**Caged mini camera quadcopter: product brief**

**Who and why**
- Children of eight and up who fly indoors and want live video on a phone.
- Open rotors catch curtains and break on walls, so parents ask for a caged craft.

**Product**
- Small radio-controlled quadcopter with a fixed forward camera and guards round and above its rotors.
- On/off control and status light on the craft.

**Targets**
- No more than 100 mm wide, 85 mm long and 35 mm high.
- Flying mass: no more than 35 g.
- Supply 3.7 V; about 9 W in the hover; 0.085 h (five minutes) of flight.
- Still climbs near the end of the charge.
- Radio reach of at least 15 m with our 2.4 GHz handset.
- A crash knock of 28 N, about 100 times its weight, up on one foot or sideways on a guard: it flies on and is not left bent.
- If one rotor is blocked, all four stop within half a second.
- A child changes the battery without tools, with a pull of no more than 10 N.

**Must carry**
- Our stock 720p camera: base 8 x 8 mm, barrel 4.5 mm across, 5.8 mm deep, with ribbon.
- Its Wi-Fi video board: 12 x 17 x 2 mm, 3.7 V, 0.9 W.

**Surroundings and standards**
- Dry rooms, still air.
- EN 71-1 and EN 62115.

**Volume and cost**
- 200,000 a year.
- Factory cost of no more than 9 US dollars, without handset.

**Our factory**
- We are a plastics toy maker.
- Our tool room maintains moulds with up to four side actions.
- The final assembly line does no soldering.

**Design reasoning**

**What five minutes and a crash ask for**

Five minutes at 9 W is 9 x 0.085 = 0.77 Wh, or 207 mAh at 3.7 V. I take a 220 mAh cell and budget 27 g for the craft. The pieces add up to about 29 g, so I size the rotors for 29. The load cases are hover, full throttle, a blocked rotor, and 28 N on a foot or a guard.

**Four rotors within 100 mm**

1. **Propellers of 30 mm, with four blades.** Each lifts 7.3 g in the hover. With an assumed thrust coefficient of 0.29 that takes 30,000 rpm and about 0.35 mN m.
   - The width limit would admit 35 mm. For equal thrust the torque grows with diameter: 0.35 x 35/30 = 0.41 mN m, over the motor's rated 0.40.
   - At 25 mm the hover would need 30,000 x (30/25)² = 43,000 rpm. Even with that lighter load, this is about all the motor could reach at 3.7 V, so nothing would be left for a climb.

2. **Brushed coreless motors, 6 x 15 mm, driving directly.** Brushless motors would last longer, but six switches each makes 24 against four, which would weigh on the 9 dollars.
   - Full throttle needs 0.35 x (37/30)² = 0.53 mN m; the motor gives 0.56 at its 1.0 A limit. That is above its continuous 0.40, so it serves for short climbs only.
   - Thrust is 0.29 x 1.2 x 617² x 0.03⁴ = 0.107 N a rotor, or 44 g in all on a full cell.
   - A blocked motor would draw 3.7/(1.15 + 0.033) = 3.1 A through its 33 milliohm shunt. The controller holds it to 1.0 A and cuts all four after 0.2 s.
   - Two bronze bushes in each motor carry the shaft.

3. **Two oval cages, each round a front and a rear rotor.** Four round guards need 4 x 107 = 428 mm of wall; two ovals need 374 mm, with none between the rotors. The blades clear the side walls by 1.6 mm, the end posts by 0.8 mm and the grille by about 4 mm.

4. **A narrow body between the cages, stacked upward.** The battery lies in the belly, the flight board over it and the video board on top.
   - Side by side, the 15.5 mm pack and 17 mm board would widen the craft to at least 102 mm.
   - End to end they take 44 + 46 = 90 mm, past the 85 mm limit.

**Opening the cages under the blades**

5. **An upper and a lower frame.** A propeller cannot pass the grille's gaps, which are less than 5 mm wide, so the cages must open. Separate clip-on cages would add pieces and put joints where knocks land. Instead, cages, grilles and body wall are one moulding; belly, arms and legs are the other. Eight 1.2 mm pegs crush into six-sided holes 1.06 mm across, and four screws close the joint.

6. **Impact-grade PP for both frames.** They weigh about 8.2 g. ABS would add 8.2 x (1.05/0.90 - 1) = 1.4 g, and a crash strains the frames past yield, so toughness counts for more than stiffness.

7. **Three arms to each leg.** Alone, the 3 mm wide inner arm would see at least 28 x 11/(3 x 3.2²/6) = 60 MPa at 11 mm from the motor's axis, even without its wire groove. That is twice what PP bears. Two 2.2 mm arms therefore carry part of the load into the cage posts.

8. **Motors pressed in, then capped.** The 6.0 mm can grips a 5.9 mm seat in the leg. A silicone collar steadies its top, and a screwed cap stops thrust or a tug from drawing it out. The leg's slots let air to the can.

**A battery that a child can change**

9. **A closed pack that slides in from behind.** A bare cell on a lead is cheaper, but then a child pulls on wires. Here a funnelled socket meets two blades under the flight board, and a barb drops into a sprung tongue in the floor. There is 0.6 mm over the cell for swelling. Peak draw is 4 x 1.0 + 0.3 = 4.3 A, against 7 A for the connector and 30 x 0.22 = 6.6 A for the cell.

**Wiring without solder**

10. **Every motor comes with its plug on.** The plug goes down the bore and out through a 3 mm slot in the leg. The leads lie in a groove under the inner arm and enter the body through a notch that the upper frame closes. All four sockets have the battery's plus on pin 1. Motors are bought in two senses, so the board reverses none; like propellers stand on the diagonals.

11. **The video board stands on 3 mm of foam,** which keeps its heat off the flight board. Inlets under the nose and five rear vents pass air through the body. The board is switched off after a minute on the ground.

**Making the pieces**

At 200,000 a year every plastic piece repays a mould.
- Upper frame, PP: four slides form the outer wall, windows and nose.
- Lower frame, PP: two plates, with a parting that dips round the legs and along the arms, so no slides.
- Top cover, ABS: two slides free the hooks.
- Button and bezel, ABS; light guide, PC, from polished halves.
- Propellers, PA6: gated on the hub's tip so that the blades fill alike.
- Motor caps, battery tray and lid, PP. Tray and lid are welded ultrasonically.
- Motor collars: compression-moulded silicone.
- Flight board: four-layer FR4. Foam pads: die cut.
- Bought: motors, cell, connectors, switch, barometer, camera, video board and sixteen 1.2 x 4 screws.

**Putting it together**

1. Lay the collars in the cups, press in the motors, and screw on the caps.
2. Press the leads into their grooves and notches; press on the propellers. Lay the barometer's foam in its well.
3. Press the button onto the switch of the tested flight board, and stick on the video pad. Lower the board and drive two screws.
4. Stick on the video board and push in five plugs while the frame is open.
5. Press the light guide into the bezel, the bezel into the nose, and the camera in from behind.
6. Press the upper frame down and drive four screws from below.
7. Connect the ribbon, snap the cover on and drive its two screws.
8. Fill the tray, weld the lid on, and slide the pack in.

For service the cover's two screws come out and it is prised up at two nail nicks. With the ribbon unplugged and the four lower screws out, the upper frame pulls off its pegs. Once its propeller and cap are off, a motor comes out with its plug on.

**Check against the brief**

The model that follows doesn't yet have the finger guards, the softer battery tongue or the stronger arms and wider cages called for here; all of them hold up its release.

- Size: met, 90 x 75 x 30.6 mm over the button.
- Mass: met by the sum of the pieces, about 29 g; that is 2 g over my own budget. The changes called for below may add 4 g at most: at 33 g the hover takes 0.35 x 33/29 = 0.40 mN m, all that the motor is rated for.
- Supply, power and flight time: 3.7 V is met. At an estimated 0.65 A a motor and 81% duty, the hover takes 4 x 0.65 x 0.81 + 0.3 = 2.4 A, so 8.9 W and 0.22/2.4 = 0.092 h; to be tested. With 1.5 g added it would take about 4 x 0.68 x 0.84 + 0.3 = 2.6 A, or 9.6 W, and the spare time would be gone. The guards and stronger arms may weigh more than that, so the cell must be chosen again for the finished weight; the model still has the 220 mAh one.
- Climb late in the charge: to be tested, with the added guards and stronger arms on. I estimate 37 g of thrust at 3.7 V, only 1.3 times the weight, and the thrust coefficient is unproven. At about 3.5 V, nearer the end, the same estimate gives 34 g, barely over the 33 g that the craft may come to. Motor, propeller and added mass must be settled together before release.
- Radio reach: to be tested.
- Crash knock: missed. I expect a lasting bend in the arms after 28 N on a foot. The same knock on a guard post may use up all its clearance to the blades. Whether the craft flies on is to be tested. The arms must be deeper and the cages stand further from the blades, by amounts to be worked out for both knocks; the size limits leave 10 mm each way, but the added mass takes from the climb and from the flight time, which has only 8% in hand.
- Blocked rotor: set to 0.2 s; to be tested.
- Battery change: no tools, met; the pull of no more than 10 N, missed by my sum. The tongue, 9 x 1.5 mm, bends 0.55 mm at 6.4 mm from its root. With PP at about 1,200 MPa that takes 3 x 1200 x 2.5 x 0.55/6.4³ = 19 N, which the barb's 60° face turns into 19 x 1.73 = 33 N before friction. Give at the root lowers this, but hardly to 10 N. The tongue must be longer or thinner, or the barb's face gentler, and the pull then measured.
- Camera and video board: both fit, met. The video board may reach about 90 °C by the end of a flight. With hooks alone a child could lift the cover and touch it, so two screws at the rear hold the cover shut; how warm the cover itself gets is to be measured.
- On/off control: met. Status light: fitted, but its guide ends 1.6 mm short of the LED's centre, so its brightness is to be tested.
- Dry rooms, still air: met without seals.
- EN 71-1 and EN 62115: missed, as a finger can reach the blades; the rest is to be tested. The guards ward off walls, not fingers: the side windows are 8.7 mm high, and a light press on the grille can reach the blades. The side windows need a bar across them, the grille stiffer ribs, and the cages' open underside a grille too; gaps and stiffness are to be worked out, then proved with a child's test finger, at some cost in mass and thrust.
- Four side actions: met; the upper frame uses all four.
- No soldering on the line: met, as the cell is wired to its socket beforehand. A motor plug still fits another motor's socket; the hover test must catch that.
- 200,000 a year: served by moulding throughout.
- Cost: not costed; pieces, bought parts and labour must be added up against the 9 dollars before release, guards included. Brushed motors, direct drive, four switches and two large frame mouldings serve it.

design.py (build123d, millimetres) builds the pieces and their assembly, and ends with product, the parts list, where each made piece names the folder of its shop programs. Its other words: bodies: what moves as one, the first standing still; joins: how the copies of a body hold; joints: a tree, each at 0 in the pose drawn; after: joints that move first; holds_by: the pair that keeps a setting, or hand, or load; stops: copies that meet at the end of a range; cables: drawn only; order: each copy with the way it comes from, and how far; show: about six seconds of the product at work; comes_out: pulls right out; limbs: a latch, tab or flap that bends as part of its piece; yearly: how many are made in a year; spec: the ratings, loads, sizes and flows of such a product; drives: what moves each axis; balances: it walks, flies, swims or balances; tolerances: datums, sizes and fits that matter, by piece. Part 1 of 2:

FILE: design.py
"""Caged mini camera quadcopter. The nose points to -y and the feet stand on z = 0."""
from functools import cache
from math import atan, cos, pi, radians, sin, tan

from build123d import *


# Rotors
ROTOR_X, ROTOR_Y = 27.5, 19
CORNERS = [(1, -1), (-1, -1), (-1, 1), (1, 1)]  # front left, front right, rear right, rear left
PROP_R, PROP_Z = 15, 17.6
PROP_PITCH, BLADES, ROOT_ANGLE, CAMBER = 22, 4, 40, 0.05
HUB_R, HUB_H, HUB_NECK, BLADE_Z, BLADE_EDGE = 1.3, 4.9, 2, 3.4, 0.2
# Radius, chord and thickness of the cambered blades; they are as thin as nylon fills its mould
BLADE_ROWS = [(0.8, 1.8, 0.8), (2.5, 3.0, 0.75), (4.5, 4.6, 0.7), (7, 5.8, 0.65), (9.5, 6.0, 0.65), (12, 5.5, 0.65), (13.8, 4.2, 0.6), (PROP_R - 0.05, 2.0, 0.5)]
HUB_BORE, HUB_GRIP_L = 0.75, 2.4  # from a ground core pin; grips the 0.8 shaft of a 615 motor

# Coreless motor 615, its collar and its cap
MOTOR_D, MOTOR_L, MOTOR_Z = 6, 15, 2
SHAFT_D, SHAFT_OUT, END_CAP_H = 0.8, 4.6, 0.6
SLEEVE_D, SLEEVE_Z, BUSH_D, BUSH_L, BUSH_OUT, CAN_BORE = 2, 4.4, 1.6, 1.2, 0.2, 5.5
COMMUTATOR_R, BRUSH_T, BRUSH_PRESS = 0.65, 0.15, 0.03
BRUSH_Y = COMMUTATOR_R + BRUSH_T / 2 - BRUSH_PRESS
CAP_R, CAP_T, CAP_HOLE, CAP_LEG_W, CAP_LEG_R = 3.3, 0.8, 3.4, 2.6, 3.9
CAP_SCREW_R, EAR_T = 5, 1.3
COLLAR_SQUEEZE = 0.12  # on each face

# Thread-forming screws PA 1.2 x 4
SCREW_D, SCREW_L, SCREW_PITCH, HEAD_D, HEAD_H = 1.2, 4, 0.35, 2, 0.6
PILOT_D, CLOSE_D, CLEAR_D = 0.95, 1.3, 1.4

# Upper frame
CAGE_R, CAGE_Y, BODY_R, BODY_Y, BLEND_R = 17.5, 20, 11, 17, 4
SKIRT_Z, DECK_Z, RIM_Z, TOP_Z = 16.3, 17.7, 26.7, 28
SKIN, RIM_W = 0.9, 1.25
DRAFT, LEAN = 0.6, 0.1  # least draft in degrees, and as the lean of a wall over its height
ROOM_R, SKIRT_LEAD_IN = 9.65, 0.35
PANEL_Y, PANEL_DEPTH = 15.5, 0.3
SILL_Z, LINTEL_Z, POST_W, WINDOW_R = 17.65, 26.35, 6.2, 1
JAMB_ANGLE, JAMB_FACING = 164, 56  # where the inner window starts on the cage, and the way its jamb faces
RIB_RADII, RIB_W, RIB_Z, RIB_T = (11.5, 6.2), 1, RIM_Z, 1.1
SPINE_W, SPINE_Y, TIE_W = 3.2, 21.5, 1.4
NOSE_Y, BEZEL_Z, BEZEL_W, BEZEL_H, BEZEL_T = -28.7, 19.6, 6.5, 12.2, 1
LENS_Z, LIGHT_Z, LIGHT_W, LIGHT_H = 22.5, 16.5, 1.6, 3.8
LENS_D = 4.5
GUIDE_COLLAR_W, GUIDE_COLLAR_T, GUIDE_END, GUIDE_GRIP = 2.6, 0.6, -22.4, 0.04
BEZEL_PEGS, BEZEL_SEAT_W, BEZEL_SEAT_Y, BEZEL_GRIP = [(2.45, 18.8), (-2.45, 18.8)], 2.2, -25.4, 0.09
VENT_W, VENT_H, VENT_PITCH, VENTS, NICK_X, NICK_W, NICK_DEPTH = 1.3, 7, 2.5, 5, 3.2, 4, 0.5
CAMERA_W, CAMERA_BACK, CAMERA_GRIP = 8, -22.8, 0.06
HOOK_Y, HOOK_W, HOOK_T, CATCH_X, CATCH_Z, BARB = 14, 3, 1.05, 9.1, 22.8, 0.45
HOOK_FACE = CATCH_X - 0.1
HOOK_BACK = [(HOOK_FACE - HOOK_T, TOP_Z + 0.6), (HOOK_FACE - HOOK_T + LEAN, CATCH_Z - 1.6)]
SHELL_SCREW_X, SHELL_SCREW_Y, SHELL_SEAT_Z = 9.8, 22.6, 16.95

# Lower frame; the angles are those of the rear left leg
BELLY_Z, BELLY_R, KEEL_R, FLANGE_Z, LEDGE, FLOOR_T = 7.2, 10, 8.9, SKIRT_Z, 0.5, 0.8
LEG_R, FOOT_R, CUP_R, CUP_BORE_R, CUP_Z, CUP_FLOOR_Z, ARM_Z = 4.3, 4.1, 5, 4, 14.5, 12.3, 11.2
SLOT_W, SLOT_Z, SOLE_T = 1.7, 10.7, 0.8
PLUG_WAY_W, LEAD_ROOM_R = 3, 2.2  # the slot under the inner arm passes a motor's plug
END_ANGLE, SIDE_ANGLE, BODY_ANGLE = 90, -30, 210
END_REACH, SIDE_REACH, ARM_W, BODY_ARM_W = 16.9, 17.9, 2.2, 3
FLARE, FLARE_R = 1.2, 6.8  # an arm widens by so much each side, from this radius to the leg
OUTER_ARM = [(3, ARM_Z + 0.2), (10, 12.6), (15.4, FLANGE_Z)], [(14.9, DECK_Z), (10, 15.1), (3, CUP_Z - 0.2)]  # under side, then top
BODY_ARM = [(3, SLOT_Z + 0.2), (11, 12.2), (22.5, 16.2)], [(22.5, 22), (11, 15.4), (3, CUP_Z - 0.1)]
GILL_YS, GILL_W, GILL_Z = (-0.6, 1.4), 1, 13.6
PEG_D, PEG_L, PEG_GRIP = 1.2, 3, 0.14  # round pegs crush into the flats of six-sided holes
PEG_TIP_D, PEG_MOUTH_D, PILOT_ANGLE, PILOT_TOP = 0.6, 1.7, 45, DECK_Z + PEG_L + 1.5
GROOVE_W, GROOVE_DEPTH, GROOVE_END, PINCH_W, PINCH_RADII = 1.2, 0.7, 17, 0.9, (5.6, 9.6, 13.6)
NOTCH_W, NOTCH_Z, NOTCH_ASIDE = 1.3, 15.4, BODY_ARM_W / 2 + 0.8
GATE_W, GATE_H, GATE_STUB = 1.2, 0.7, 0.5  # on the end of the rear left side arm
MOTOR_SEAT_D = 5.9  # grips the 6 mm can of a 615 motor
BAY_X, BRIDGE_Y, BRIDGE_W, BRIDGE_T, REAR_DECK_Y = 7.95, -14.5, 3, 1, 17.3
LIP_X, LIP_W, LIP_PITCH, LIPS, LEAD_IN = 6.9, 2.2, 5.7, 5, 0.5
LIP_YS = [BODY_Y - (n + 0.5) * LIP_PITCH for n in range(LIPS)]
TONGUE_ROOT, TONGUE_W, TONGUE_T, TONGUE_PAD_Y, TONGUE_SWING = 9, 9, 1.5, 3, 5.5
DETENT_Y, DETENT_W, DETENT_H, DETENT_ANGLE = 15.4, 4, 0.6, 60
INLET_Y, INLET_L, INLETS = -21.3, 4.6, 4
FLOOR_Z = BELLY_Z + FLOOR_T

# Cover and button
COVER_R, CROWN_Z, COVER_T = 10.2, 30.1, 1
COVER_EDGE_Z = 28.9
COVER_SCREWS, COVER_EAR_R = [(SHELL_SCREW_X, SHELL_SCREW_Y), (-SHELL_SCREW_X, SHELL_SCREW_Y)], 1.5  # above the rear shell screws, in the same solid corners
BUTTON_Y, BUTTON_D, BUTTON_TOP, BUTTON_RING_D = 15.5, 5.6, 30.6, 6.8
BUTTON_SEAT_Z, STROKE, BUTTON_PLAY = 28.3, 0.25, 0.25
BUTTON_BORE, BUTTON_SOCKET_L = 2.42, 1.4  # six flats crush onto the 2.5 plunger of a tactile switch
BUTTON_FLOAT = 0.4  # between flange and cover, so that no stack of tolerances holds the switch down
BUTTON_RIM_Z = BUTTON_SEAT_Z - BUTTON_FLOAT - SKIN

# Electronics
BOARD_W, BOARD_L, BOARD_T, BOARD_R, BOARD_Z = 17, 44, 0.8, 3.5, 19.8
BOARD_SCREWS = [(-6, BRIDGE_Y), (5.7, 18.7)]
BOARD_PINS = [(-x, y) for x, y in BOARD_SCREWS]
BOARD_PIN_D = 1.3
BOARD_TOP = BOARD_Z + BOARD_T
SWITCH_W, SWITCH_BODY_H, SWITCH_H, PLUNGER_D = 4.5, 3, 5, 2.5
POLE_PITCH, SOCKET_H, PLUG_TOP = 1.25, 4.2, 5.7
MOTOR_SOCKETS = [(5.8 * sx, 3.3 + 2.75 * sy) for sx, sy in CORNERS]
VIDEO_SOCKET = (0, 6.3)
BAROMETER, BAROMETER_H, BAROMETER_FOAM_W, BAROMETER_FOAM_T = (0, 20.1), 0.95, 4, 2  # under the board, far from the video module
VIDEO_X, VIDEO_Y, VIDEO_W, VIDEO_L = 1.2, -11.8, 12, 17  # off centre, to leave the front board screw open to a driver
PAD_W, PAD_L, PAD_T, PAD_R = 7, 9, 3, 0.8
VIDEO_TOP = BOARD_TOP + PAD_T + BOARD_T
WIRE_D, BATTERY_WIRE_D = 0.5, 1.2
LEAD_WAY = [(-0.3, MOTOR_Z, -60), (1.1, 1.2, 0), (2.3, 1.2, 0), (3.5, 2.4, 90), (3.5, 9.7, 90), (5.1, 11.4, 6), (11, 12.55, 14), (13.6, 13.1, 0)]  # radius, height, slope
LED_AT, ANTENNA_PAD = (0, -20.8), (3.1, 20.4)
# Blade battery connector of 2.5 mm pitch: the header hangs under the board, and the pack slides its socket over the blades
BLADE_PITCH, HEADER_Y, HEADER_W, HEADER_L, HEADER_H = 2.5, -17.9, 6, 3.4, 3.3
CONTACT_T, CONTACT_L, CONTACT_H = 0.5, 2.8, 3.6
SOCKET_W, SOCKET_L, SOCKET_Z, SOCKET_SLOT, SOCKET_MOUTH, SOCKET_EAR = 5.6, 4.2, 12.1, 1, 2, 1.5

# Battery pack
PACK_X, PACK_FRONT, PACK_R, PACK_WALL, PACK_Z, PACK_TOP = 7.75, -19.4, 1.5, 0.75, FLOOR_Z + 0.05, SKIRT_Z - 0.15
CELL_W, CELL_L, CELL_T, CELL_FRONT, CELL_BOARD_W, CELL_BOARD_L = 13, 35, 6, -13.6, 10, 2.5
CELL_FOAM_T, CELL_FOAM_SQUEEZE = 1.5, 0.45
TAIL_Y, CELL_Z, LID_Z = BODY_Y + 0.1, PACK_Z + PACK_WALL, PACK_TOP - PACK_WALL  # 0.6 over the cell, a tenth of it, is left for swelling
WELD_H, WELD_MELT = 0.9, 0.2  # shear joint: the lid's lips are moulded so much wider than the tray

UP = (Align.CENTER, Align.CENTER, Align.MIN)


def polar(r, angle, x=0, y=0):
    return x + r * cos(radians(angle)), y + r * sin(radians(angle))


def fourfold(x, y):
    return [(sx * x, sy * y) for sx, sy in CORNERS]


END_POST = polar(END_REACH, END_ANGLE, ROTOR_X, ROTOR_Y)
SIDE_POST = polar(SIDE_REACH, SIDE_ANGLE, ROTOR_X, ROTOR_Y)
GATE_Y = SIDE_POST[1] - 0.5


def level(z):
    return Plane.XY.offset(z)


def across(y):
    """The plane at y whose sketch axes are x and z; it faces the nose."""
    return Plane.XZ.offset(-y)


def leaning(y, z, degrees):
    """The plane across the craft through y at height z, whose top leans rearward by a draft."""
    return Plane((0, y, z), (1, 0, 0), (0, -cos(radians(degrees)), sin(radians(degrees))))


def profile(corners, plane=Plane.XZ):
    """A polygon; a third number rounds that corner."""
    with BuildSketch(plane) as sketch:
        Polygon(*[c[:2] for c in corners], align=None)
        for c in corners:
            if len(c) > 2:
                fillet(sketch.vertices().sort_by_distance((c[0], c[1], 0))[0], c[2])
    face = sketch.sketch_local.face()
    return plane * (face if face.normal_at().Z > 0 else -face)


def oval(section, reach):
    """A section (radius, z) carried round an oval whose end centres lie at y = +reach and -reach."""
    with BuildPart() as part:
        start = section.moved(Location((0, reach, 0)))
        revolve(start, Axis((0, reach, 0), (0, 0, 1)), 180)
        extrude(start, amount=2 * reach, dir=(0, -1, 0))
        add(part.part.rotate(Axis.Z, 180))
    return part.part


def on_four_corners(shape):
    """A feature of the rear left corner and its three mirror images."""
    pair = [shape, shape.mirror(Plane.YZ)]
    return pair + [s.mirror(Plane.XZ) for s in pair]


def plan(inset, z):
    """The craft from above: two cages and the body, blended into one outline."""
    with BuildSketch(level(z)) as sketch:
        with Locations((ROTOR_X, 0), (-ROTOR_X, 0)):
            SlotCenterToCenter(2 * CAGE_Y, 2 * (CAGE_R - inset), rotation=90)
        SlotCenterToCenter(2 * BODY_Y, 2 * (BODY_R - inset), rotation=90)
        Rectangle(2 * ROTOR_X, 2 * (CAGE_Y + 1))
        for sx, sy in CORNERS:
            with BuildLine():
                arc = ThreePointArc(*[(sx * x, sy * y) for x, y in blend_points(inset)])
                Polyline(arc @ 1, (sx * ROTOR_X / 2, sy * BODY_Y), (0, sy * BODY_Y), arc @ 0)
            make_face()
    return sketch.sketch


def blend_points(inset):
    """Start, middle and end of the hollow blend from the body's end to the cage."""
    body, cage = Vector(0, BODY_Y), Vector(ROTOR_X, CAGE_Y)
    a, b, d = BODY_R + BLEND_R, CAGE_R + BLEND_R, (cage - body).length
    along, way = (a * a - b * b + d * d) / (2 * d), (cage - body).normalized()
    centre = body + way * along + Vector(-way.Y, way.X) * (a * a - along * along) ** 0.5
    ways = [(body - centre).normalized(), Vector(0, -1), (cage - centre).normalized()]
    return [tuple(centre + w * (BLEND_R + inset))[:2] for w in ways]


# ---------------------------------------------------------------- upper frame
@cache
def cage_rooms():
    inner, rim = CAGE_R - SKIN, CAGE_R - RIM_W
    room = oval(profile([(0, DECK_Z), (inner, DECK_Z), (inner - 1.4 * LEAN, RIM_Z), (rim + 0.03, RIM_Z), (rim, TOP_Z), (0, TOP_Z)]), CAGE_Y)
    return [room.moved(Location((x, 0, 0))) for x in (ROTOR_X, -ROTOR_X)]


@cache
def body_room():
    return oval(profile([(0, DECK_Z), (ROOM_R, DECK_Z), (ROOM_R + LEAN, TOP_Z), (0, TOP_Z)]), BODY_Y)


@cache
def skirt_room():
    """The rebate inside the skirt, which takes the lower frame's flange."""
    with BuildPart() as part:
        extrude(plan(SKIN, DECK_Z), amount=-10, taper=-1)
        # A chamfer leads the pack's tail out under the rear skirt
        with Locations((0, BODY_Y, SKIRT_Z)):
            Cone(BODY_R - SKIN + SKIRT_LEAD_IN, BODY_R - SKIN - SKIRT_LEAD_IN, 2 * SKIRT_LEAD_IN, align=UP)
        # A pocket clears the stub of the lower frame's gate
        with Locations((ROTOR_X + CAGE_R - SKIN - 0.05, GATE_Y, SKIRT_Z)):
            Box(2 * GATE_STUB, GATE_W + 0.3, GATE_H + 0.2, align=UP)
    return part.part


def window(start, end, plane, depth):
    """A window's prism, widening outward for its slide."""
    with BuildPart() as part:
        with BuildSketch(plane):
            with Locations(((start + end) / 2, (SILL_Z + LINTEL_Z) / 2)):
                RectangleRounded(abs(end - start), LINTEL_Z - SILL_Z, WINDOW_R)
        extrude(amount=depth, taper=-DRAFT)
    return part.part


def jamb():
    return Plane((*polar(CAGE_R - SKIN, JAMB_ANGLE, ROTOR_X, CAGE_Y), 0), z_dir=(*polar(1, JAMB_FACING), 0))


def cage_windows():
    """The inner and the outer window of the rear left corner."""
    with BuildPart() as inner:
        add(window(-BODY_R + 3, POST_W / 2 - ROTOR_X, Plane((0, CAGE_Y + 3, 0), (-1, 0, 0), (0, 1, 0)), CAGE_R - 2))
        split(bisect_by=jamb())
    with BuildPart() as outer:
        add(window(SIDE_POST[1] + POST_W / 2, CAGE_Y + CAGE_R + 3, Plane.YZ.offset(ROTOR_X + POST_W / 2), CAGE_R - 2))
        fillet(outer.edges().group_by(Axis.X)[0], WINDOW_R - 0.1)
    return inner.part, outer.part


@cache
def grille():
    """Two oval ribs on a flat spine, whose ties run into the rim."""
    with BuildPart() as part:
        with BuildSketch(level(RIB_Z)) as sketch:
            for r in (CAGE_R - 0.6, *RIB_RADII):
                SlotCenterToCenter(2 * CAGE_Y, 2 * r + RIB_W, rotation=90)
                SlotCenterToCenter(2 * CAGE_Y, 2 * r - RIB_W, rotation=90, mode=Mode.SUBTRACT)
            Rectangle(TIE_W, 2 * (CAGE_Y + CAGE_R - 0.6))
            fillet([v for v in sketch.vertices() if abs(abs(v.X) - TIE_W / 2) < 0.01], 0.6)
            shoulder = [(TIE_W / 2, SPINE_Y + 0.6), (SPINE_W / 2, SPINE_Y - 1)]
            half = [*shoulder, *[(x, -y) for x, y in shoulder[::-1]]]
            Polygon(*[(-x, y) for x, y in half], *half[::-1], align=None)
            fillet([v for v in sketch.vertices() if abs(v.X) < SPINE_W and SPINE_Y - 2 < abs(v.Y) < SPINE_Y + 1], 1.5)
        extrude(amount=RIB_T)
        fillet(part.edges().group_by(Axis.Z)[-1] + part.edges().group_by(Axis.Z)[0], 0.3)
    return part.part


def post_bosses():
    """The bosses behind the end post and the side post of the rear left corner."""
    with BuildPart() as part:
        with BuildSketch(level(DECK_Z)):
            with Locations(SIDE_POST):
                Circle(1.15)
                Rectangle(1.5, 2.3, align=(Align.MIN, Align.CENTER))
        extrude(amount=RIM_Z - DECK_Z, taper=-DRAFT)
        # Its head, level with the rim
        with BuildSketch(level(RIM_Z)):
            with Locations(SIDE_POST):
                Circle(1.45)
                Rectangle(1.5, 2.9, align=(Align.MIN, Align.CENTER))
        extrude(amount=TOP_Z - RIM_Z - 0.1)
        fillet(part.edges().group_by(Axis.Z)[-1], 0.3)
        with Locations((*END_POST, DECK_Z)):
            Cone(1.1, 1.2, RIB_Z + 0.6 - DECK_Z, align=UP)
    return part.part


def peg_hole(depth):
    """A six-sided hole along z, countersunk to catch its peg."""
    with BuildPart() as part:
        with BuildSketch():
            RegularPolygon((PEG_D - PEG_GRIP) / 2, 6, major_radius=False)
        extrude(amount=depth)
        Cone(PEG_MOUTH_D / 2, PEG_TIP_D / 2, (PEG_MOUTH_D - PEG_TIP_D) / 2, align=UP)
    return part.part


def peg(length):
    with BuildPart() as part:
        revolve(profile([(0, -0.5), (PEG_D / 2, -0.5), (PEG_D / 2, length - 0.6), (PEG_TIP_D / 2, length), (0, length)]), Axis.Z)
    return part.part


def at_bezel_pegs(shape):
    """A feature along z, turned to point rearward from the bezel's back."""
    return [shape.moved(Location((x, NOSE_Y + BEZEL_T, z), (-90, 0, 0))) for x, z in BEZEL_PEGS]


def bezel_holes():
    r, depth = (PEG_D - BEZEL_GRIP) / 2, BEZEL_SEAT_Y - NOSE_Y - BEZEL_T
    with BuildPart() as part:
        revolve(profile([(0, 0), (PEG_MOUTH_D / 2, 0), (r, PEG_MOUTH_D / 2 - r), (r, depth), (0, depth)]), Axis.Z)
    return at_bezel_pegs(part.part)


def nose_boss():
    r, out = BEZEL_W / 2, -NOSE_Y
    boss = oval(profile([(0, out - 3.2), (r + 2.2, out - 3.2), (r + 0.45, out, 0.3), (0, out)]), (BEZEL_H - BEZEL_W) / 2)
    return boss.moved(Location((0, 0, BEZEL_Z), (90, 0, 0)))


@cache
def make_upper_frame():
    with BuildPart() as part:
        # Outer wall with its rounded rim, and the two cages
        extrude(plan(0, SKIRT_Z), amount=TOP_Z - SKIRT_Z)
        add(cage_rooms(), mode=Mode.SUBTRACT)
        fillet(part.edges().group_by(Axis.Z)[-1], 0.4)
        # Boss round the bezel, blended into the nose
        add(nose_boss())
        fillet(part.edges(Select.NEW).filter_by(lambda e: e.center().Z > SKIRT_Z + 0.1), 0.8)
        add(skirt_room(), mode=Mode.SUBTRACT)
        add(body_room(), mode=Mode.SUBTRACT)
        # Sunk panel on each flank of the body
        with BuildSketch(level(RIM_Z)):
            with Locations(*[(s * (BODY_R - PANEL_DEPTH + 1), 0) for s in (1, -1)]):
                Rectangle(2, 2 * PANEL_Y)
        extrude(amount=DECK_Z - RIM_Z, taper=-DRAFT, mode=Mode.SUBTRACT)
        # Windows
        for cut in cage_windows():
            add(on_four_corners(cut), mode=Mode.SUBTRACT)
        gap = SIDE_POST[1] - POST_W / 2
        side = window(-gap, gap, Plane.YZ.offset(ROTOR_X + CAGE_R - 2), 3)
        add([side, side.mirror(Plane.YZ)], mode=Mode.SUBTRACT)
        # Grilles and post bosses
        with Locations((ROTOR_X, 0), (-ROTOR_X, 0)):
            add(grille())
        add(on_four_corners(post_bosses()))
        # Holes for the pegs and the shell screws
        with Locations(level(DECK_Z)):
            with Locations(*fourfold(*END_POST), *fourfold(*SIDE_POST)):
                add(peg_hole(PEG_L + 0.3), mode=Mode.SUBTRACT)
        with Locations(level(DECK_Z)):
            with Locations(*fourfold(SHELL_SCREW_X, SHELL_SCREW_Y)):
                Cylinder(PILOT_D / 2, SCREW_L - 0.2, align=UP, mode=Mode.SUBTRACT)
        # Holes for the cover's screws, from above
        with Locations(*[(*at, TOP_Z + 0.2 - SCREW_L) for at in COVER_SCREWS]):
            Cylinder(PILOT_D / 2, SCREW_L, align=UP, mode=Mode.SUBTRACT)
        # Recess for the bezel
        with BuildSketch(across(NOSE_Y)):
            with Locations((0, BEZEL_Z)):
                SlotOverall(BEZEL_H + 0.2, BEZEL_W + 0.2, rotation=90)
        extrude(amount=-BEZEL_T, mode=Mode.SUBTRACT)
        # Bosses behind it, which grip the bezel's pegs
        with BuildSketch(level(DECK_Z)):
            with Locations(*[(x, BEZEL_SEAT_Y) for x, _ in BEZEL_PEGS]):
                Rectangle(BEZEL_SEAT_W, 1.3, align=(Align.CENTER, Align.MAX))
        extrude(amount=BEZEL_SEAT_W)
        add(bezel_holes(), mode=Mode.SUBTRACT)
        # Openings in its floor: one grips the camera's barrel, the other passes the light guide
        with BuildSketch(across(NOSE_Y)):
            with Locations((0, LENS_Z)):
                Circle((LENS_D - CAMERA_GRIP) / 2)
            with Locations((0, LIGHT_Z)):
                RectangleRounded(GUIDE_COLLAR_W + 0.2, LIGHT_H + 0.2, 0.2)
        extrude(amount=-3, mode=Mode.SUBTRACT)
        # Cheeks that keep the camera upright
        with BuildSketch(level(DECK_Z)):
            with Locations(*[(s * (CAMERA_W / 2 + 0.55), CAMERA_BACK) for s in (1, -1)]):
                Rectangle(0.9, 3.2, align=(Align.CENTER, Align.MAX))
        extrude(amount=LENS_Z + 2 - DECK_Z, taper=DRAFT)
        # Air outlets in the rear wall, and two nail nicks under the cover's edge
        with BuildSketch(across(BODY_Y + BODY_R)):
            with Locations((0, LENS_Z)):
                with GridLocations(VENT_PITCH, 1, VENTS, 1):
                    SlotOverall(VENT_H, VENT_W, rotation=90)
        extrude(amount=3, mode=Mode.SUBTRACT)
        with Locations((NICK_X, BODY_Y + BODY_R, TOP_Z), (-NICK_X, BODY_Y + BODY_R, TOP_Z)):
            Box(NICK_W, 6, 2 * NICK_DEPTH, mode=Mode.SUBTRACT)
        # Catches for the cover's hooks
        catch = profile([(CATCH_X, CATCH_Z), (ROOM_R + 0.3, CATCH_Z), (ROOM_R + 0.3, CATCH_Z + 2.2), (CATCH_X, CATCH_Z + 0.7)], across(HOOK_Y))
        add(on_four_corners(extrude(catch, amount=HOOK_W / 2 + 0.3, both=True, mode=Mode.PRIVATE)))
    return part.part


# ---------------------------------------------------------------- lower frame
def at_leg(shape, angle=0):
    return shape.moved(Location((ROTOR_X, ROTOR_Y, 0), (0, 0, angle)))


def arm(curves, width, reach=None):
    """An arm along +x that sweeps up from the leg; with a reach it ends in a level pad."""
    under, top = curves
    with BuildPart() as part:
        with BuildSketch(Plane.XZ) as sketch:
            with BuildLine():
                ThreePointArc(*under)
                pad = [(reach + 2, FLANGE_Z), (reach + 2, DECK_Z)] if reach else []
                Polyline(under[-1], *pad, top[0])
                ThreePointArc(*top)
                Line(top[-1], under[0])
            make_face()
            if reach:
                fillet([sketch.vertices().sort_by_distance((*p, 0))[0] for p in (under[-1], top[0])], 0.9)
        extrude(amount=width + FLARE, both=True)
        # From above it blends into the leg
        with BuildSketch():
            with BuildLine():
                blend = TangentArc((FLARE_R, width / 2), (under[0][0] - 0.1, width / 2 + FLARE), tangent=(-1, 0))
                Polyline(blend @ 1, (under[0][0] - 0.1, 0), (ROTOR_X, 0), (ROTOR_X, width / 2), blend @ 0)
            make_face()
            mirror(about=Plane.XZ)
        extrude(amount=TOP_Z, mode=Mode.INTERSECT)
        flanks = ShapeList(e for e in part.edges() if abs(e.center().Y) > width / 2 - 0.01 and abs((e @ 0).X - (e @ 1).X) > 0.01)
        fillet(flanks, 0.45 if reach else 0.6)
    return part.part


@cache
def leg_room():
    """The motor's bore with its gripping seat, the cup for the collar, and the room for the leads between the motor's ledges and the sole."""
    seat, slip = MOTOR_SEAT_D / 2, MOTOR_D / 2 + 0.05
    with BuildPart() as part:
        revolve(profile([(0, MOTOR_Z), (seat, MOTOR_Z), (seat, MOTOR_Z + 2), (slip, MOTOR_Z + 2.4), (slip + 0.13, CUP_FLOOR_Z - 0.3), (slip + 0.43, CUP_FLOOR_Z),
                         (CUP_BORE_R - 0.04, CUP_FLOOR_Z), (CUP_BORE_R, CUP_Z - 0.2), (CUP_BORE_R + 0.2, CUP_Z), (CUP_BORE_R + 0.2, CUP_Z + 0.3), (0, CUP_Z + 0.3)]), Axis.Z)
        with BuildSketch(level(SOLE_T)):
            Circle(LEAD_ROOM_R)
            for angle, width, start in leg_slots():
                with Locations(Rotation(0, 0, angle)):
                    Rectangle(start, width - 0.2, align=(Align.MIN, Align.CENTER))
        extrude(amount=MOTOR_Z - SOLE_T)
    return part.part


def leg_slots():
    """Direction, width and inner end of the three slots that cool the can, and of the way for its plug and leads."""
    return [*[(angle + 180, SLOT_W, MOTOR_D / 2 - 0.3) for angle in (END_ANGLE, SIDE_ANGLE, BODY_ANGLE)], (BODY_ANGLE, PLUG_WAY_W, LEAD_ROOM_R + 0.3)]


def leg_slot(width, start):
    half = [(width / 2 + 0.05, 0), (width / 2 - 0.08, SLOT_Z)]
    with BuildPart() as part:
        extrude(profile([*half, *[(-v, z) for v, z in half[::-1]]], Plane.YZ.offset(start)), amount=CUP_R - start, dir=(1, 0, 0))
    return part.part


@cache
def wire_groove():
    """A shallow groove under the inner arm, which runs out before the root; three pairs of nibs pinch the two leads in it."""
    under, start = Edge.make_three_point_arc(*BODY_ARM[0]), MOTOR_D / 2 - 0.3
    first, middle, last, end = [under.find_intersection_points(Axis((r, 0, 0), (0, 1, 0)))[0] for r in (LEG_R, *PINCH_RADII[1:], GROOVE_END)]
    with BuildPart() as part:
        with BuildSketch(Plane.XZ):
            with BuildLine():
                roof = ThreePointArc(*[p + (0, GROOVE_DEPTH) for p in (first, middle, last)])
                Polyline(roof @ 1, end - (0, 0.1), (GROOVE_END, SLOT_Z - 0.5), (start, SLOT_Z - 0.5), (start, (roof @ 0).Y), roof @ 0)
            make_face()
        extrude(amount=GROOVE_W / 2, both=True)
        with Locations(*[(r, side * (PINCH_W / 2 + 0.5), 0) for r in PINCH_RADII for side in (1, -1)]):
            Cylinder(0.5, DECK_Z, align=UP, mode=Mode.SUBTRACT)
    return at_leg(part.part, BODY_ANGLE)


@cache
def corner():
    """The rear left leg with its cup and its three arms."""
    with BuildPart() as arms:
        add(at_leg(arm(OUTER_ARM, ARM_W, END_REACH), END_ANGLE))
        add(at_leg(arm(OUTER_ARM, ARM_W, SIDE_REACH), SIDE_ANGLE))
        with BuildSketch():
            with Locations((ROTOR_X, 0)):
                SlotCenterToCenter(2 * CAGE_Y, 2 * (CAGE_R - SKIN - 0.05), rotation=90)
        extrude(amount=TOP_Z, mode=Mode.INTERSECT)
    with BuildPart() as part:
        # The inner arm ends in the belly's wall, and its top bears on the flank of the upper frame
        add(at_leg(arm(BODY_ARM, BODY_ARM_W), BODY_ANGLE))
        split(bisect_by=Plane.YZ.offset(BELLY_R - 0.6))
        with Locations((0, 0, DECK_Z - 0.1)):
            Box(2 * (BODY_R - PANEL_DEPTH + 0.05), 2 * ROTOR_Y, TOP_Z, align=UP, mode=Mode.SUBTRACT)
        add(arms.part)
        # Leg and cup, on a closed sole
        tube = profile([(0, 0), (FOOT_R, 0, 0.9), (LEG_R, ARM_Z - 0.2), (CUP_R + 0.04, CUP_FLOOR_Z, 1), (CUP_R, CUP_Z, 0.3), (0, CUP_Z)])
        add(at_leg(revolve(tube, Axis.Z, mode=Mode.PRIVATE)))
        add(at_leg(leg_room()), mode=Mode.SUBTRACT)
        # Bosses for the cap's screws
        with Locations(*[(*polar(CAP_SCREW_R, SIDE_ANGLE + turn, ROTOR_X, ROTOR_Y), ARM_Z) for turn in (0, 180)]):
            Cylinder(CAP_LEG_W / 2 - 0.05, CUP_Z - ARM_Z, align=UP)
            Cylinder(PILOT_D / 2, CUP_Z - ARM_Z + 1, align=UP, mode=Mode.SUBTRACT)
        for angle, width, start in leg_slots():
            add(at_leg(leg_slot(width, start), angle), mode=Mode.SUBTRACT)
        add(wire_groove(), mode=Mode.SUBTRACT)
        # Pegs for the cage posts
        with Locations((*END_POST, DECK_Z), (*SIDE_POST, DECK_Z)):
            add(peg(PEG_L))
    return part.part


def belly_r(z):
    return KEEL_R + (BELLY_R - KEEL_R) * (z - BELLY_Z) / (FLANGE_Z - BELLY_Z)


def belly_section(top):
    return profile([(0, BELLY_Z), (KEEL_R, BELLY_Z, 0.8), (belly_r(top), top), (0, top)])


@cache
def belly_room():
    """The inside of the belly, which is open at its rear end."""
    with BuildPart() as part:
        add(oval(profile([(0, FLOOR_Z), (belly_r(FLOOR_Z) - SKIN, FLOOR_Z, 0.3), (BELLY_R - SKIN, FLANGE_Z), (BELLY_R - SKIN, DECK_Z), (0, DECK_Z)]), BODY_Y))
        split(bisect_by=leaning(REAR_DECK_Y, DECK_Z, 1.5))
    return part.part


def roof_window(x0, x1, y, width):
    """A window in the floor, through which the mould reaches a piece of the bay's roof and its lead-in."""
    with BuildPart() as part:
        with BuildSketch(level(FLANGE_Z)):
            with Locations((x0, y)):
                Rectangle(x1 - x0, width + 0.4, align=(Align.MIN, Align.CENTER))
        extrude(amount=BELLY_Z - FLANGE_Z - 1, taper=-DRAFT)
        edge = y + width / 2
        ramp = [(edge - LEAD_IN, FLANGE_Z), (edge + 0.2, FLANGE_Z), (edge + 0.2, FLANGE_Z + LEAD_IN), (edge, FLANGE_Z + LEAD_IN)]
        extrude(profile(ramp, Plane.YZ.offset(x0)), amount=x1 - x0, dir=(1, 0, 0))
    return part.part


@cache
def roof_windows():
    under_lips = [roof_window(LIP_X - 0.1, BAY_X, y, LIP_W) for y in LIP_YS]
    return [roof_window(-BAY_X, BAY_X, BRIDGE_Y, BRIDGE_W), *under_lips, *[w.mirror(Plane.YZ) for w in under_lips]]


def pilot(foot):
    """A rib that finds the upper frame's room before the pegs meet their holes."""
    inner, outer = BELLY_R - 1.7, ROOM_R - 0.08
    with BuildPart() as part:
        with BuildSketch(level(FLOOR_Z)):
            Rectangle(BELLY_R, SKIN + 2 * LEAN, align=(Align.MIN, Align.CENTER))
        extrude(amount=PILOT_TOP - FLOOR_Z, taper=DRAFT)
        section = [(inner - 0.15, FLOOR_Z), (KEEL_R - 0.5, FLOOR_Z), (outer, FLANGE_Z + 0.2), (outer, DECK_Z + 0.2), (outer - 0.05, PILOT_TOP - 1.3), (inner + 0.6, PILOT_TOP), (inner, PILOT_TOP)]
        extrude(profile(section), amount=SKIN, both=True, mode=Mode.INTERSECT)
        split(bisect_by=level(foot))
    return part.part.moved(Location((0, BODY_Y, 0), (0, 0, PILOT_ANGLE)))


def rail(x, y, width):
    with BuildPart() as part:
        for z, lean in ((FLOOR_Z - 0.1, LEAN), (FLANGE_Z, 0)):
            with BuildSketch(level(z)):
                with Locations((x + LEAN - lean, y)):
                    Rectangle(belly_r(z) - 0.6 - (x + LEAN - lean), width + 2 * lean, align=(Align.MIN, Align.CENTER))
        loft(ruled=True)
    return part.part


@cache
def make_lower_frame():
    with BuildPart() as flange:
        extrude(plan(SKIN + 0.1, FLANGE_Z), amount=DECK_Z - FLANGE_Z)
        with BuildSketch(level(FLANGE_Z)):
            Rectangle(2 * (BODY_R + 2), 2 * (SHELL_SCREW_Y + 1.75))
            Rectangle(2 * BODY_R - 3, 2 * (BODY_Y + BODY_R))
            with Locations((ROTOR_X, 0), (-ROTOR_X, 0)):
                SlotCenterToCenter(2 * CAGE_Y, 2 * (CAGE_R - SKIN - LEDGE), rotation=90, mode=Mode.SUBTRACT)
        extrude(amount=DECK_Z - FLANGE_Z, mode=Mode.INTERSECT)
    with BuildPart() as part:
        # Belly and flange; the battery's tail takes the place of the rear end
        add(oval(belly_section(FLANGE_Z), BODY_Y))
        split(bisect_by=leaning(BODY_Y, FLANGE_Z, DRAFT))
        add(flange.part)
        add(belly_room(), mode=Mode.SUBTRACT)
        with BuildSketch(level(FLANGE_Z + BRIDGE_T)):
            SlotCenterToCenter(2 * BODY_Y, 2 * (BELLY_R - SKIN + LEAN), rotation=90)
        extrude(amount=1, mode=Mode.SUBTRACT)
        # Two gills on each flank
        with BuildSketch(level(GILL_Z)):
            with Locations(*[(s * (belly_r(GILL_Z) + 0.65), y) for s in (1, -1) for y in GILL_YS]):
                Rectangle(2, GILL_W)
        extrude(amount=BELLY_Z - GILL_Z, taper=-DRAFT, mode=Mode.SUBTRACT)
        add(on_four_corners(corner()))
        # Notches that the motors' leads are laid into; the upper frame closes them
        add(wire_notches(), mode=Mode.SUBTRACT)
        # Battery bay: ribs guide the pack's sides, and their lips and the bridge its top, over the whole of its way
        for x, y, width in [(0, BRIDGE_Y, BRIDGE_W), *[(LIP_X, y, LIP_W) for y in LIP_YS]]:
            rib = rail(BAY_X - 0.5, y, width)
            add([rib, rib.mirror(Plane.YZ)])
            with Locations(*[(side * (x + BELLY_R - 0.6) / 2, y, FLANGE_Z) for side in (1, -1)]):
                Box(BELLY_R - 0.6 - x, width, BRIDGE_T, align=UP)
        # Pad that stiffens the floor round the tongue
        with BuildSketch(level(BELLY_Z)):
            with Locations((0, TONGUE_PAD_Y)):
                RectangleRounded(2 * (BAY_X - 0.1), BODY_Y - 0.2 - TONGUE_PAD_Y, 0.5, align=(Align.CENTER, Align.MIN))
        extrude(amount=FLOOR_T - TONGUE_T)
        add(roof_windows(), mode=Mode.SUBTRACT)
        # Pilots for the upper frame, and the well for the barometer's foam
        for rib in (pilot(FLANGE_Z + BRIDGE_T / 2), pilot(FLOOR_Z).mirror(Plane.XZ)):
            add([rib, rib.mirror(Plane.YZ)])
        with BuildSketch(level(FLANGE_Z + BRIDGE_T)):
            with Locations(BAROMETER):
                RectangleRounded(BAROMETER_FOAM_W + 1.4, BAROMETER_FOAM_W + 1.4, PAD_R + 0.7)
                RectangleRounded(BAROMETER_FOAM_W, BAROMETER_FOAM_W, PAD_R, mode=Mode.SUBTRACT)
        extrude(amount=1.2)
        # Bosses and pins for the flight board
        with Locations(level(FLANGE_Z + BRIDGE_T)):
            with Locations(*BOARD_SCREWS, *BOARD_PINS):
                Cone(1.3, 1.2, BOARD_Z - FLANGE_Z - BRIDGE_T, align=UP)
        with Locations(*[(*at, BOARD_Z) for at in BOARD_PINS]):
            Cylinder(BOARD_PIN_D / 2, BOARD_T + 0.4, align=UP)
        chamfer(part.edges(Select.LAST).group_by(Axis.Z)[-1], 0.3)
        with Locations(*[(*at, FLANGE_Z) for at in BOARD_SCREWS]):
            Cylinder(PILOT_D / 2, BOARD_Z - FLANGE_Z, align=UP, mode=Mode.SUBTRACT)
        # Counterbored holes for the shell screws
        with Locations(*[(*at, FLANGE_Z) for at in fourfold(SHELL_SCREW_X, SHELL_SCREW_Y)]):
            Cylinder(CLEAR_D / 2, DECK_Z - FLANGE_Z, align=UP, mode=Mode.SUBTRACT)
            Cylinder(HEAD_D / 2 + 0.2, SHELL_SEAT_Z - FLANGE_Z, align=UP, mode=Mode.SUBTRACT)
        # Notch for the light guide; its edges back the guide's collar
        add(guide_notch(), mode=Mode.SUBTRACT)
        # Sprung tongue with the window that the pack's barb drops into, and the air inlets
        with BuildSketch(level(FLOOR_Z)):
            with Locations((0, TONGUE_ROOT)):
                Rectangle(TONGUE_W + 2, BODY_Y, align=(Align.CENTER, Align.MIN))
                Rectangle(TONGUE_W, BODY_Y, align=(Align.CENTER, Align.MIN), mode=Mode.SUBTRACT)
            with Locations((0, DETENT_Y)):
                Rectangle(DETENT_W + 0.6, 2.6, align=(Align.CENTER, Align.MAX))
            with Locations((0, -5)):
                with GridLocations(3, 1, 3, 1):
                    SlotOverall(8, 1.2, rotation=90)
            with Locations((0, INLET_Y)):
                with GridLocations(VENT_PITCH, 1, INLETS, 1):
                    SlotOverall(INLET_L, VENT_W, rotation=90)
        extrude(amount=-TONGUE_T, mode=Mode.SUBTRACT)
    return part.part


@cache
def wire_notches():
    """One behind the root of each inner arm, open upward and outward."""
    notches = []
    for sy in (1, -1):
        with BuildPart() as part:
            with BuildSketch(level(NOTCH_Z)):
                with Locations((0, -sy * NOTCH_ASIDE)):
                    Rectangle(ROTOR_X - 3, NOTCH_W, align=(Align.MIN, Align.CENTER))
            extrude(amount=DECK_Z - NOTCH_Z)
            fillet(part.edges().filter_by(Axis.X).group_by(Axis.Z)[0], 0.4)
        notch = at_leg(part.part, BODY_ANGLE).split(Plane.YZ.offset(BODY_R + 1), Keep.BOTTOM).split(Plane.YZ.offset(BELLY_R - 1.3))
        notches.append(notch if sy > 0 else notch.mirror(Plane.XZ))
    return notches + [notch.mirror(Plane.YZ) for notch in notches]


@cache
def guide_notch():
    half = [(LIGHT_W / 2 + 0.15, LIGHT_Z - LIGHT_H / 2 - 0.2), (LIGHT_W / 2 + 0.2, DECK_Z)]
    with BuildPart() as part:
        extrude(profile([*half, *[(-x, z) for x, z in half[::-1]]], across(-BODY_Y - BELLY_R)), amount=2, both=True)
    return part.part


# ---------------------------------------------------------------- cover, button and nose
def dome_section(inset):
    rise = CROWN_Z - COVER_EDGE_Z
    r = (COVER_R**2 + rise**2) / (2 * rise)
    with BuildSketch(Plane.XZ) as sketch:
        with Locations((0, CROWN_Z - r)):
            Circle(r - inset)
        with Locations((0, TOP_Z)):
            Rectangle(COVER_R - inset, 2 * rise, align=Align.MIN, mode=Mode.INTERSECT)
        if not inset:
            fillet(sketch.vertices().group_by(Axis.X)[-1].sort_by(Axis.Y)[-1], 0.25)
    return sketch.sketch


@cache
def make_top_cover():
    with BuildPart() as part:
        add(oval(dome_section(0), BODY_Y))
        add(oval(dome_section(COVER_T), BODY_Y), mode=Mode.SUBTRACT)
        # A locating lip under each end
        lip = profile([(ROOM_R - 0.95, TOP_Z - 1), (ROOM_R - 0.2, TOP_Z - 1), (ROOM_R, TOP_Z - 0.6), (ROOM_R, TOP_Z + 0.4), (ROOM_R - 1, TOP_Z + 0.4)])
        arc = revolve(lip.rotate(Axis.Z, 25), Axis.Z, 130, mode=Mode.PRIVATE).moved(Location((0, BODY_Y, 0)))
        add([arc, arc.mirror(Plane.XZ)])
        # Four hooks: the front pair has square barbs; the rear pair bears on its catches at 45 degrees
        # and lets go when it is prised up, and the cover then slides off rearward
        tip = CATCH_X + BARB
        square = [(tip, CATCH_Z - 0.6), (tip, CATCH_Z - 0.2), (HOOK_FACE, CATCH_Z - 0.2)]
        ramp = [(tip, CATCH_Z - BARB - 0.2), (tip, CATCH_Z - BARB), (HOOK_FACE, CATCH_Z + CATCH_X - HOOK_FACE)]
        for y, barb in ((-HOOK_Y, square), (HOOK_Y, ramp)):
            section = profile([*HOOK_BACK, (HOOK_FACE, HOOK_BACK[1][1]), *barb, (HOOK_FACE, TOP_Z), (ROOM_R, TOP_Z), (ROOM_R, TOP_Z + 0.6)], across(y))
            hook = extrude(section, amount=HOOK_W / 2, both=True, mode=Mode.PRIVATE)
            add([hook, hook.mirror(Plane.YZ)])
        # Two tabs that come down behind the camera, either side of its ribbon
        back, foot = CAMERA_BACK + 0.1, LENS_Z + 2.5
        section = profile([(back, TOP_Z + 1), (back + 0.04, foot + 0.6), (back + 0.5, foot), (back + 1.2, foot), (back + 1.3, TOP_Z + 1)], Plane.YZ.offset(CAMERA_W / 2 - 0.6))
        tab = extrude(section, amount=COVER_T / 2, both=True, mode=Mode.PRIVATE)
        add([tab, tab.mirror(Plane.YZ)])
        # Two ears at the rear, whose screws keep a child from the hot video board
        with BuildSketch(level(TOP_Z)):
            with Locations(*[Location((*at, 0), (0, 0, turn)) for at, turn in zip(COVER_SCREWS, (30, 150))]):
                Circle(COVER_EAR_R)
                Rectangle(1.9, 2 * COVER_EAR_R, align=(Align.MAX, Align.CENTER))
                Circle(CLEAR_D / 2, mode=Mode.SUBTRACT)
        extrude(amount=COVER_T)
        # The button's guide and its dished hole, with a lead-in from below
        with Locations((0, BUTTON_Y, BUTTON_SEAT_Z)):
            Cylinder(BUTTON_D / 2 + 1.3, 1.2, align=UP)
        bore = BUTTON_D / 2 + BUTTON_PLAY
        hole = profile([(0, BUTTON_SEAT_Z), (bore + 0.3, BUTTON_SEAT_Z), (bore, BUTTON_SEAT_Z + 0.3), (bore, CROWN_Z - 0.6), (BUTTON_RING_D / 2 + 0.2, CROWN_Z + 0.1), (0, CROWN_Z + 0.1)])
        add(revolve(hole, Axis.Z, mode=Mode.PRIVATE).moved(Location((0, BUTTON_Y, 0))), mode=Mode.SUBTRACT)
    return part.part


def make_button():
    r, bore, seat, rim = BUTTON_D / 2, BUTTON_BORE / 2, BOARD_TOP + SWITCH_H, BUTTON_RIM_Z
    foot = seat - BUTTON_SOCKET_L
    with BuildPart() as part:
        # Cap with a flange under the cover, and a socket that is pressed onto the switch's plunger
        revolve(profile([(0, BUTTON_TOP - COVER_T), (bore - 0.3, BUTTON_TOP - COVER_T), (bore - 0.25, foot + 0.55), (bore + 0.3, foot),
                         (bore + COVER_T + 0.1, foot), (bore + COVER_T + 0.15, rim), (r + 0.8, rim), (r + 0.8, rim + SKIN), (r, rim + SKIN), (r, BUTTON_TOP, 0.45), (0, BUTTON_TOP)]), Axis.Z)
        with BuildSketch(level(foot)):
            RegularPolygon(bore, 6, major_radius=False)
        extrude(amount=BUTTON_SOCKET_L, mode=Mode.SUBTRACT)
    return part.part


def make_bezel():
    with BuildPart() as part:
        with BuildSketch(across(NOSE_Y)):
            with Locations((0, BEZEL_Z)):
                SlotOverall(BEZEL_H, BEZEL_W, rotation=90)
            with Locations((0, LENS_Z)):
                Circle(LENS_D / 2 + 0.06, mode=Mode.SUBTRACT)
            with Locations((0, LIGHT_Z)):
                SlotOverall(LIGHT_H - GUIDE_GRIP, LIGHT_W - GUIDE_GRIP, rotation=90, mode=Mode.SUBTRACT)
        extrude(amount=-BEZEL_T)
        chamfer(part.edges().group_by(Axis.Y)[0].filter_by(lambda e: e.is_closed), 0.15)
        # Two pegs that are pressed into the nose
        add(at_bezel_pegs(peg(BEZEL_SEAT_Y - NOSE_Y - BEZEL_T)))
    return part.part


def make_light_guide():
    back = NOSE_Y + BEZEL_T
    with BuildPart() as part:
        with BuildSketch(across(back)):
            with Locations((0, LIGHT_Z)):
                SlotOverall(LIGHT_H, LIGHT_W, rotation=90)
        extrude(amount=BEZEL_T + 0.1)
        fillet(part.edges().group_by(Axis.Y)[0], 0.25)
        # A collar that lies between the bezel and the belly, and a bar whose end takes the LED's light
        with Locations((0, back, LIGHT_Z)):
            Box(GUIDE_COLLAR_W, GUIDE_COLLAR_T, LIGHT_H, align=(Align.CENTER, Align.MIN, Align.CENTER))
            Box(LIGHT_W, GUIDE_END - back, LIGHT_H, align=(Align.CENTER, Align.MIN, Align.CENTER))
    return part.part


# ---------------------------------------------------------------- rotors
def blade_plane(r):
    """The plane of a blade's section at radius r; its x runs along the chord, up to the leading edge."""
    angle = min(atan(PROP_PITCH / (2 * pi * r)), radians(ROOT_ANGLE))
    return Plane((r, 0, BLADE_Z), (0, cos(angle), sin(angle)), (1, 0, 0))


@cache
def make_propeller_b():
    """Turns anticlockwise, seen from above."""
    with BuildPart() as blade:
        for r, chord, thick in BLADE_ROWS:
            half, edge, camber = chord / 2, BLADE_EDGE / 2, CAMBER * chord
            with BuildSketch(blade_plane(r)):
                with BuildLine():
                    for side in (1, -1):
                        rise = side * edge + (camber + side * (thick / 2 - edge)) * 4 / 3
                        Bezier((-half, side * edge), (-0.5 * half, rise), ((0.5 + 0.2 * side) * half, rise), (half, side * edge))
                    for x in (-half, half):
                        Line((x, -edge), (x, edge))
                make_face()
        loft()
    with BuildPart() as part:
        revolve(profile([(0, 0), (HUB_R - 0.1, 0), (HUB_R, HUB_NECK), (HUB_R, HUB_H, 0.6), (0, HUB_H)]), Axis.Z)
        with PolarLocations(0, BLADES):
            add(blade.part)
        depth = MOTOR_Z + MOTOR_L + SHAFT_OUT - PROP_Z
        revolve(profile([(0, 0), (HUB_BORE / 2 + 0.15, 0), (HUB_BORE / 2, depth - HUB_GRIP_L), (HUB_BORE / 2, depth), (0, depth)]), Axis.Z, mode=Mode.SUBTRACT)
    return part.part


def make_propeller_a():
    """Turns clockwise, seen from above."""
    with BuildPart() as part:
        add(make_propeller_b().mirror(Plane.XZ))
    return part.part

def make_motor_cap():
    """A bridge over the can; z = 0 is the top of the cup."""
    can = MOTOR_Z + MOTOR_L - CUP_Z
    with BuildPart() as part:
        revolve(profile([(0, 0), (CAP_LEG_R, 0), (CAP_LEG_R - 0.1, can + CAP_T, 0.6), (0, can + CAP_T)]), Axis.Z)
        Box(2 * CAP_LEG_R + 1, CAP_LEG_W, 2 * (can + CAP_T), mode=Mode.INTERSECT)
        revolve(profile([(0, can), (CAP_R, can), (CAP_R, can + CAP_T, 0.3), (0, can + CAP_T)]), Axis.Z)
        with BuildSketch():
            SlotCenterToCenter(2 * CAP_SCREW_R, CAP_LEG_W)
            with Locations((CAP_SCREW_R, 0), (-CAP_SCREW_R, 0)):
                Circle(CLOSE_D / 2, mode=Mode.SUBTRACT)
        extrude(amount=EAR_T)
        Cone(MOTOR_D / 2 + 0.1, MOTOR_D / 2 + 0.03, can, align=UP, mode=Mode.SUBTRACT)
        Cylinder(CAP_HOLE / 2, can + CAP_T, align=UP, mode=Mode.SUBTRACT)
    return part.part


def make_motor_collar():
    """Squeezed between the can and the cup."""
    high, inner, outer = CUP_Z - CUP_FLOOR_Z - 0.2, MOTOR_D / 2 - COLLAR_SQUEEZE, CUP_BORE_R + COLLAR_SQUEEZE
    with BuildPart() as part:
        revolve(profile([(inner, 0), (outer - 0.2, 0), (outer, 0.3), (outer, high), (inner + 0.5, high), (inner, high - 0.8)]), Axis.Z)
    return part.part


def make_motor_can():
    """Steel can with the sleeve that carries the magnet and the bushes; z = 0 is the motor's lower end."""
    with BuildPart() as part:
        revolve(profile([(CAN_BORE / 2, END_CAP_H), (MOTOR_D / 2, END_CAP_H), (MOTOR_D / 2, MOTOR_L, 0.3), (BUSH_D / 2, MOTOR_L), (BUSH_D / 2, SLEEVE_Z),
                         (SLEEVE_D / 2, SLEEVE_Z), (SLEEVE_D / 2, MOTOR_L - 0.5), (CAN_BORE / 2, MOTOR_L - 0.5)]), Axis.Z)
    return part.part


def tube(outer, inner, start, end):
    with BuildPart() as part:
        with BuildSketch(level(start)):
            Circle(outer / 2)
            Circle(inner / 2, mode=Mode.SUBTRACT)
        extrude(amount=end - start)
    return part.part


def make_motor_magnet():
    return tube(4.2, SLEEVE_D, SLEEVE_Z, MOTOR_L - 0.5)


def make_motor_bush():
    return tube(BUSH_D, SHAFT_D + 0.04, 0, BUSH_L)


def make_motor_end_cap():
    with BuildPart() as part:
        Cylinder(MOTOR_D / 2, END_CAP_H, align=UP)
        # Spigot, brush posts and the two wire brushes
        add(tube(CAN_BORE, CAN_BORE - 0.8, END_CAP_H, 2.4))
        with Locations(level(END_CAP_H)):
            with PolarLocations(0, 2):
                with Locations((1.7, BRUSH_Y)):
                    Cylinder(0.3, 1.5, align=UP)
                with Locations((0.6, BRUSH_Y, 1.1)):
                    Box(2.2, BRUSH_T, BRUSH_T)
    return part.part


def make_motor_shaft():
    with BuildPart() as part:
        with Locations(level(END_CAP_H + 0.02)):
            Cylinder(SHAFT_D / 2, MOTOR_L + SHAFT_OUT - END_CAP_H - 0.02, align=UP)
        chamfer(part.edges().filter_by(GeomType.CIRCLE), 0.1)
    return part.part


def make_motor_winding():
    """Commutator, hub disc and self-supporting copper cup."""
    with BuildPart() as part:
        revolve(profile([(SHAFT_D / 2, 1), (COMMUTATOR_R, 1), (COMMUTATOR_R, 2.8), (2.55, 2.8), (2.55, MOTOR_L - 1.2), (2.25, MOTOR_L - 1.2), (2.25, 3.6), (0.75, 3.6),
                         (0.75, SLEEVE_Z - 0.05), (SHAFT_D / 2, SLEEVE_Z - 0.05)]), Axis.Z)
    return part.part


def make_screw():
    with BuildPart() as part:
        revolve(profile([(0, -SCREW_L), (SCREW_D / 2 - 0.25, -SCREW_L), (SCREW_D / 2, 0.5 - SCREW_L), (SCREW_D / 2, 0), (HEAD_D / 2, 0), (HEAD_D / 2, HEAD_H, 0.35), (0, HEAD_H)]), Axis.Z)
        with BuildSketch(level(HEAD_H)):
            Rectangle(1.15, 0.3)
            Rectangle(0.3, 1.15)
        extrude(amount=-0.45, mode=Mode.SUBTRACT)
    return part.part


# ---------------------------------------------------------------- electronics
def make_flight_board():
    with BuildPart() as part:
        with BuildSketch():
            RectangleRounded(BOARD_W, BOARD_L, BOARD_R)
            with Locations(*BOARD_SCREWS, *BOARD_PINS):
                Circle(CLEAR_D / 2, mode=Mode.SUBTRACT)
        extrude(amount=BOARD_T)
    return part.part


def make_socket(poles):
    """Upright header of the 1.25 mm PicoBlade series, with a keyway."""
    span = (poles - 1) * POLE_PITCH
    with BuildPart() as part:
        Box(3.2, span + 3, SOCKET_H, align=UP)
        with Locations((0, 0, 1.5)):
            Box(2.3, span + 2, SOCKET_H, align=UP, mode=Mode.SUBTRACT)
            with Locations((1.2, 0, 0)):
                Box(1, 1, SOCKET_H, align=UP, mode=Mode.SUBTRACT)
    return part.part


def make_plug(poles):
    """Its keyed mate."""
    span = (poles - 1) * POLE_PITCH
    with BuildPart() as part:
        with Locations((0, 0, 1.5)):
            Box(2.32, span + 2.02, PLUG_TOP - 1.5, align=UP)
            with Locations((1.2, 0, 0)):
                Box(0.7, 0.9, PLUG_TOP - 1.5, align=UP)
        with Locations((0, 0, PLUG_TOP - 0.8)):
            Box(2.32, span + 3, 0.8, align=UP)
    return part.part


def make_switch_body():
    with BuildPart() as part:
        Box(SWITCH_W, SWITCH_W, SWITCH_BODY_H, align=UP)
        with Locations((0, 0, 1.5 - STROKE)):
            Cylinder(PLUNGER_D / 2 + 0.05, SWITCH_BODY_H, align=UP, mode=Mode.SUBTRACT)
        with GridLocations(SWITCH_W + 1.6, 3, 2, 2):
            Box(1.8, 0.7, 0.25, align=UP)
    return part.part


def make_switch_plunger():
    with BuildPart() as part:
        with Locations((0, 0, 1.5)):
            Cylinder(PLUNGER_D / 2, SWITCH_H - 1.5, align=UP)
    return part.part


def make_barometer():
    with BuildPart() as part:
        Box(2.5, 2, BAROMETER_H, align=UP)
    return part.part


def pad(width, length, thick):
    with BuildPart() as part:
        with BuildSketch():
            RectangleRounded(width, length, PAD_R)
        extrude(amount=thick)
    return part.part


def make_barometer_foam():  # no adhesive: it lies in its well, and its open cells cover the sensor's port against draught and light
    return pad(BAROMETER_FOAM_W, BAROMETER_FOAM_W, BAROMETER_FOAM_T)


def make_video_pad():  # foam tape that keeps the video module's heat off the flight board and lets air pass under it
    return pad(PAD_W, PAD_L, PAD_T)


def make_cell_foam():  # squeezed behind the cell, it keeps the pouch's shoulders on their ribs
    return pad(CELL_W - 3, CELL_T - 1, CELL_FOAM_T)


def make_video_board():
    """Wi-Fi video module: board, radio processor, flash memory, crystal and ribbon connector."""
    with BuildPart() as part:
        with BuildSketch():
            RectangleRounded(VIDEO_W, VIDEO_L, 1)
        extrude(amount=BOARD_T)
        for x, y, w, l, h in ((-2.5, -3.5, 6, 6, 0.9), (3.3, -4.5, 4, 5, 1.2), (3.5, 0.3, 3.2, 2.5, 0.7), (-VIDEO_X, 4.4, 9, 3, 1.1)):
            with Locations((x, y, BOARD_T)):
                Box(w, l, h, align=UP)
    return part.part


def make_camera():
    with BuildPart() as part:
        # Sensor base and lens holder
        with BuildSketch(across(CAMERA_BACK)):
            with Locations((0, LENS_Z)):
                RectangleRounded(CAMERA_W, CAMERA_W, 0.5)
        extrude(amount=2.4)
        # Barrel with its stepped front
        r, front = LENS_D / 2, -NOSE_Y - 0.1
        shoulder = BODY_Y + ((ROOM_R + LEAN / 2) ** 2 - (r + 0.35) ** 2) ** 0.5
        barrel = profile([(0, -CAMERA_BACK), (r + 0.35, -CAMERA_BACK), (r + 0.35, shoulder), (r, shoulder), (r, front, 0.2), (r - 0.35, front), (r - 0.45, front - 0.2),
                          (r - 0.65, front - 0.2), (r - 0.8, front - 0.5), (r - 0.8, front - 1), (0, front - 1)])
        add(revolve(barrel, Axis.Z, mode=Mode.PRIVATE).moved(Location((0, 0, LENS_Z), (90, 0, 0))))
    return part.part


def make_camera_lens():
    r, back = LENS_D / 2 - 0.8, -NOSE_Y - 1.1
    with BuildPart() as part:
        with BuildSketch(Plane((0, 0, LENS_Z), (1, 0, 0), (0, 0, -1))):
            with BuildLine():
                rim = Polyline((0, back + 0.85), (0, back), (r, back), (r, back + 0.45))
                TangentArc(rim @ 0, rim @ 1, tangent=(1, 0))
            make_face()
        revolve(axis=Axis((0, 0, LENS_Z), (0, 1, 0)))
    return part.part


# ---------------------------------------------------------------- battery pack
def nose_chamfer(z, way):
    """The lead-in along the pack's front edge at height z; way points into the pack."""
    section = [(PACK_FRONT - 0.2, z - way * 0.2), (PACK_FRONT + LEAD_IN + 0.2, z - way * 0.2), (PACK_FRONT - 0.2, z + way * (LEAD_IN + 0.2))]
    with BuildPart() as part:
        extrude(profile(section, Plane.YZ), amount=BELLY_R, both=True)
    return part.part
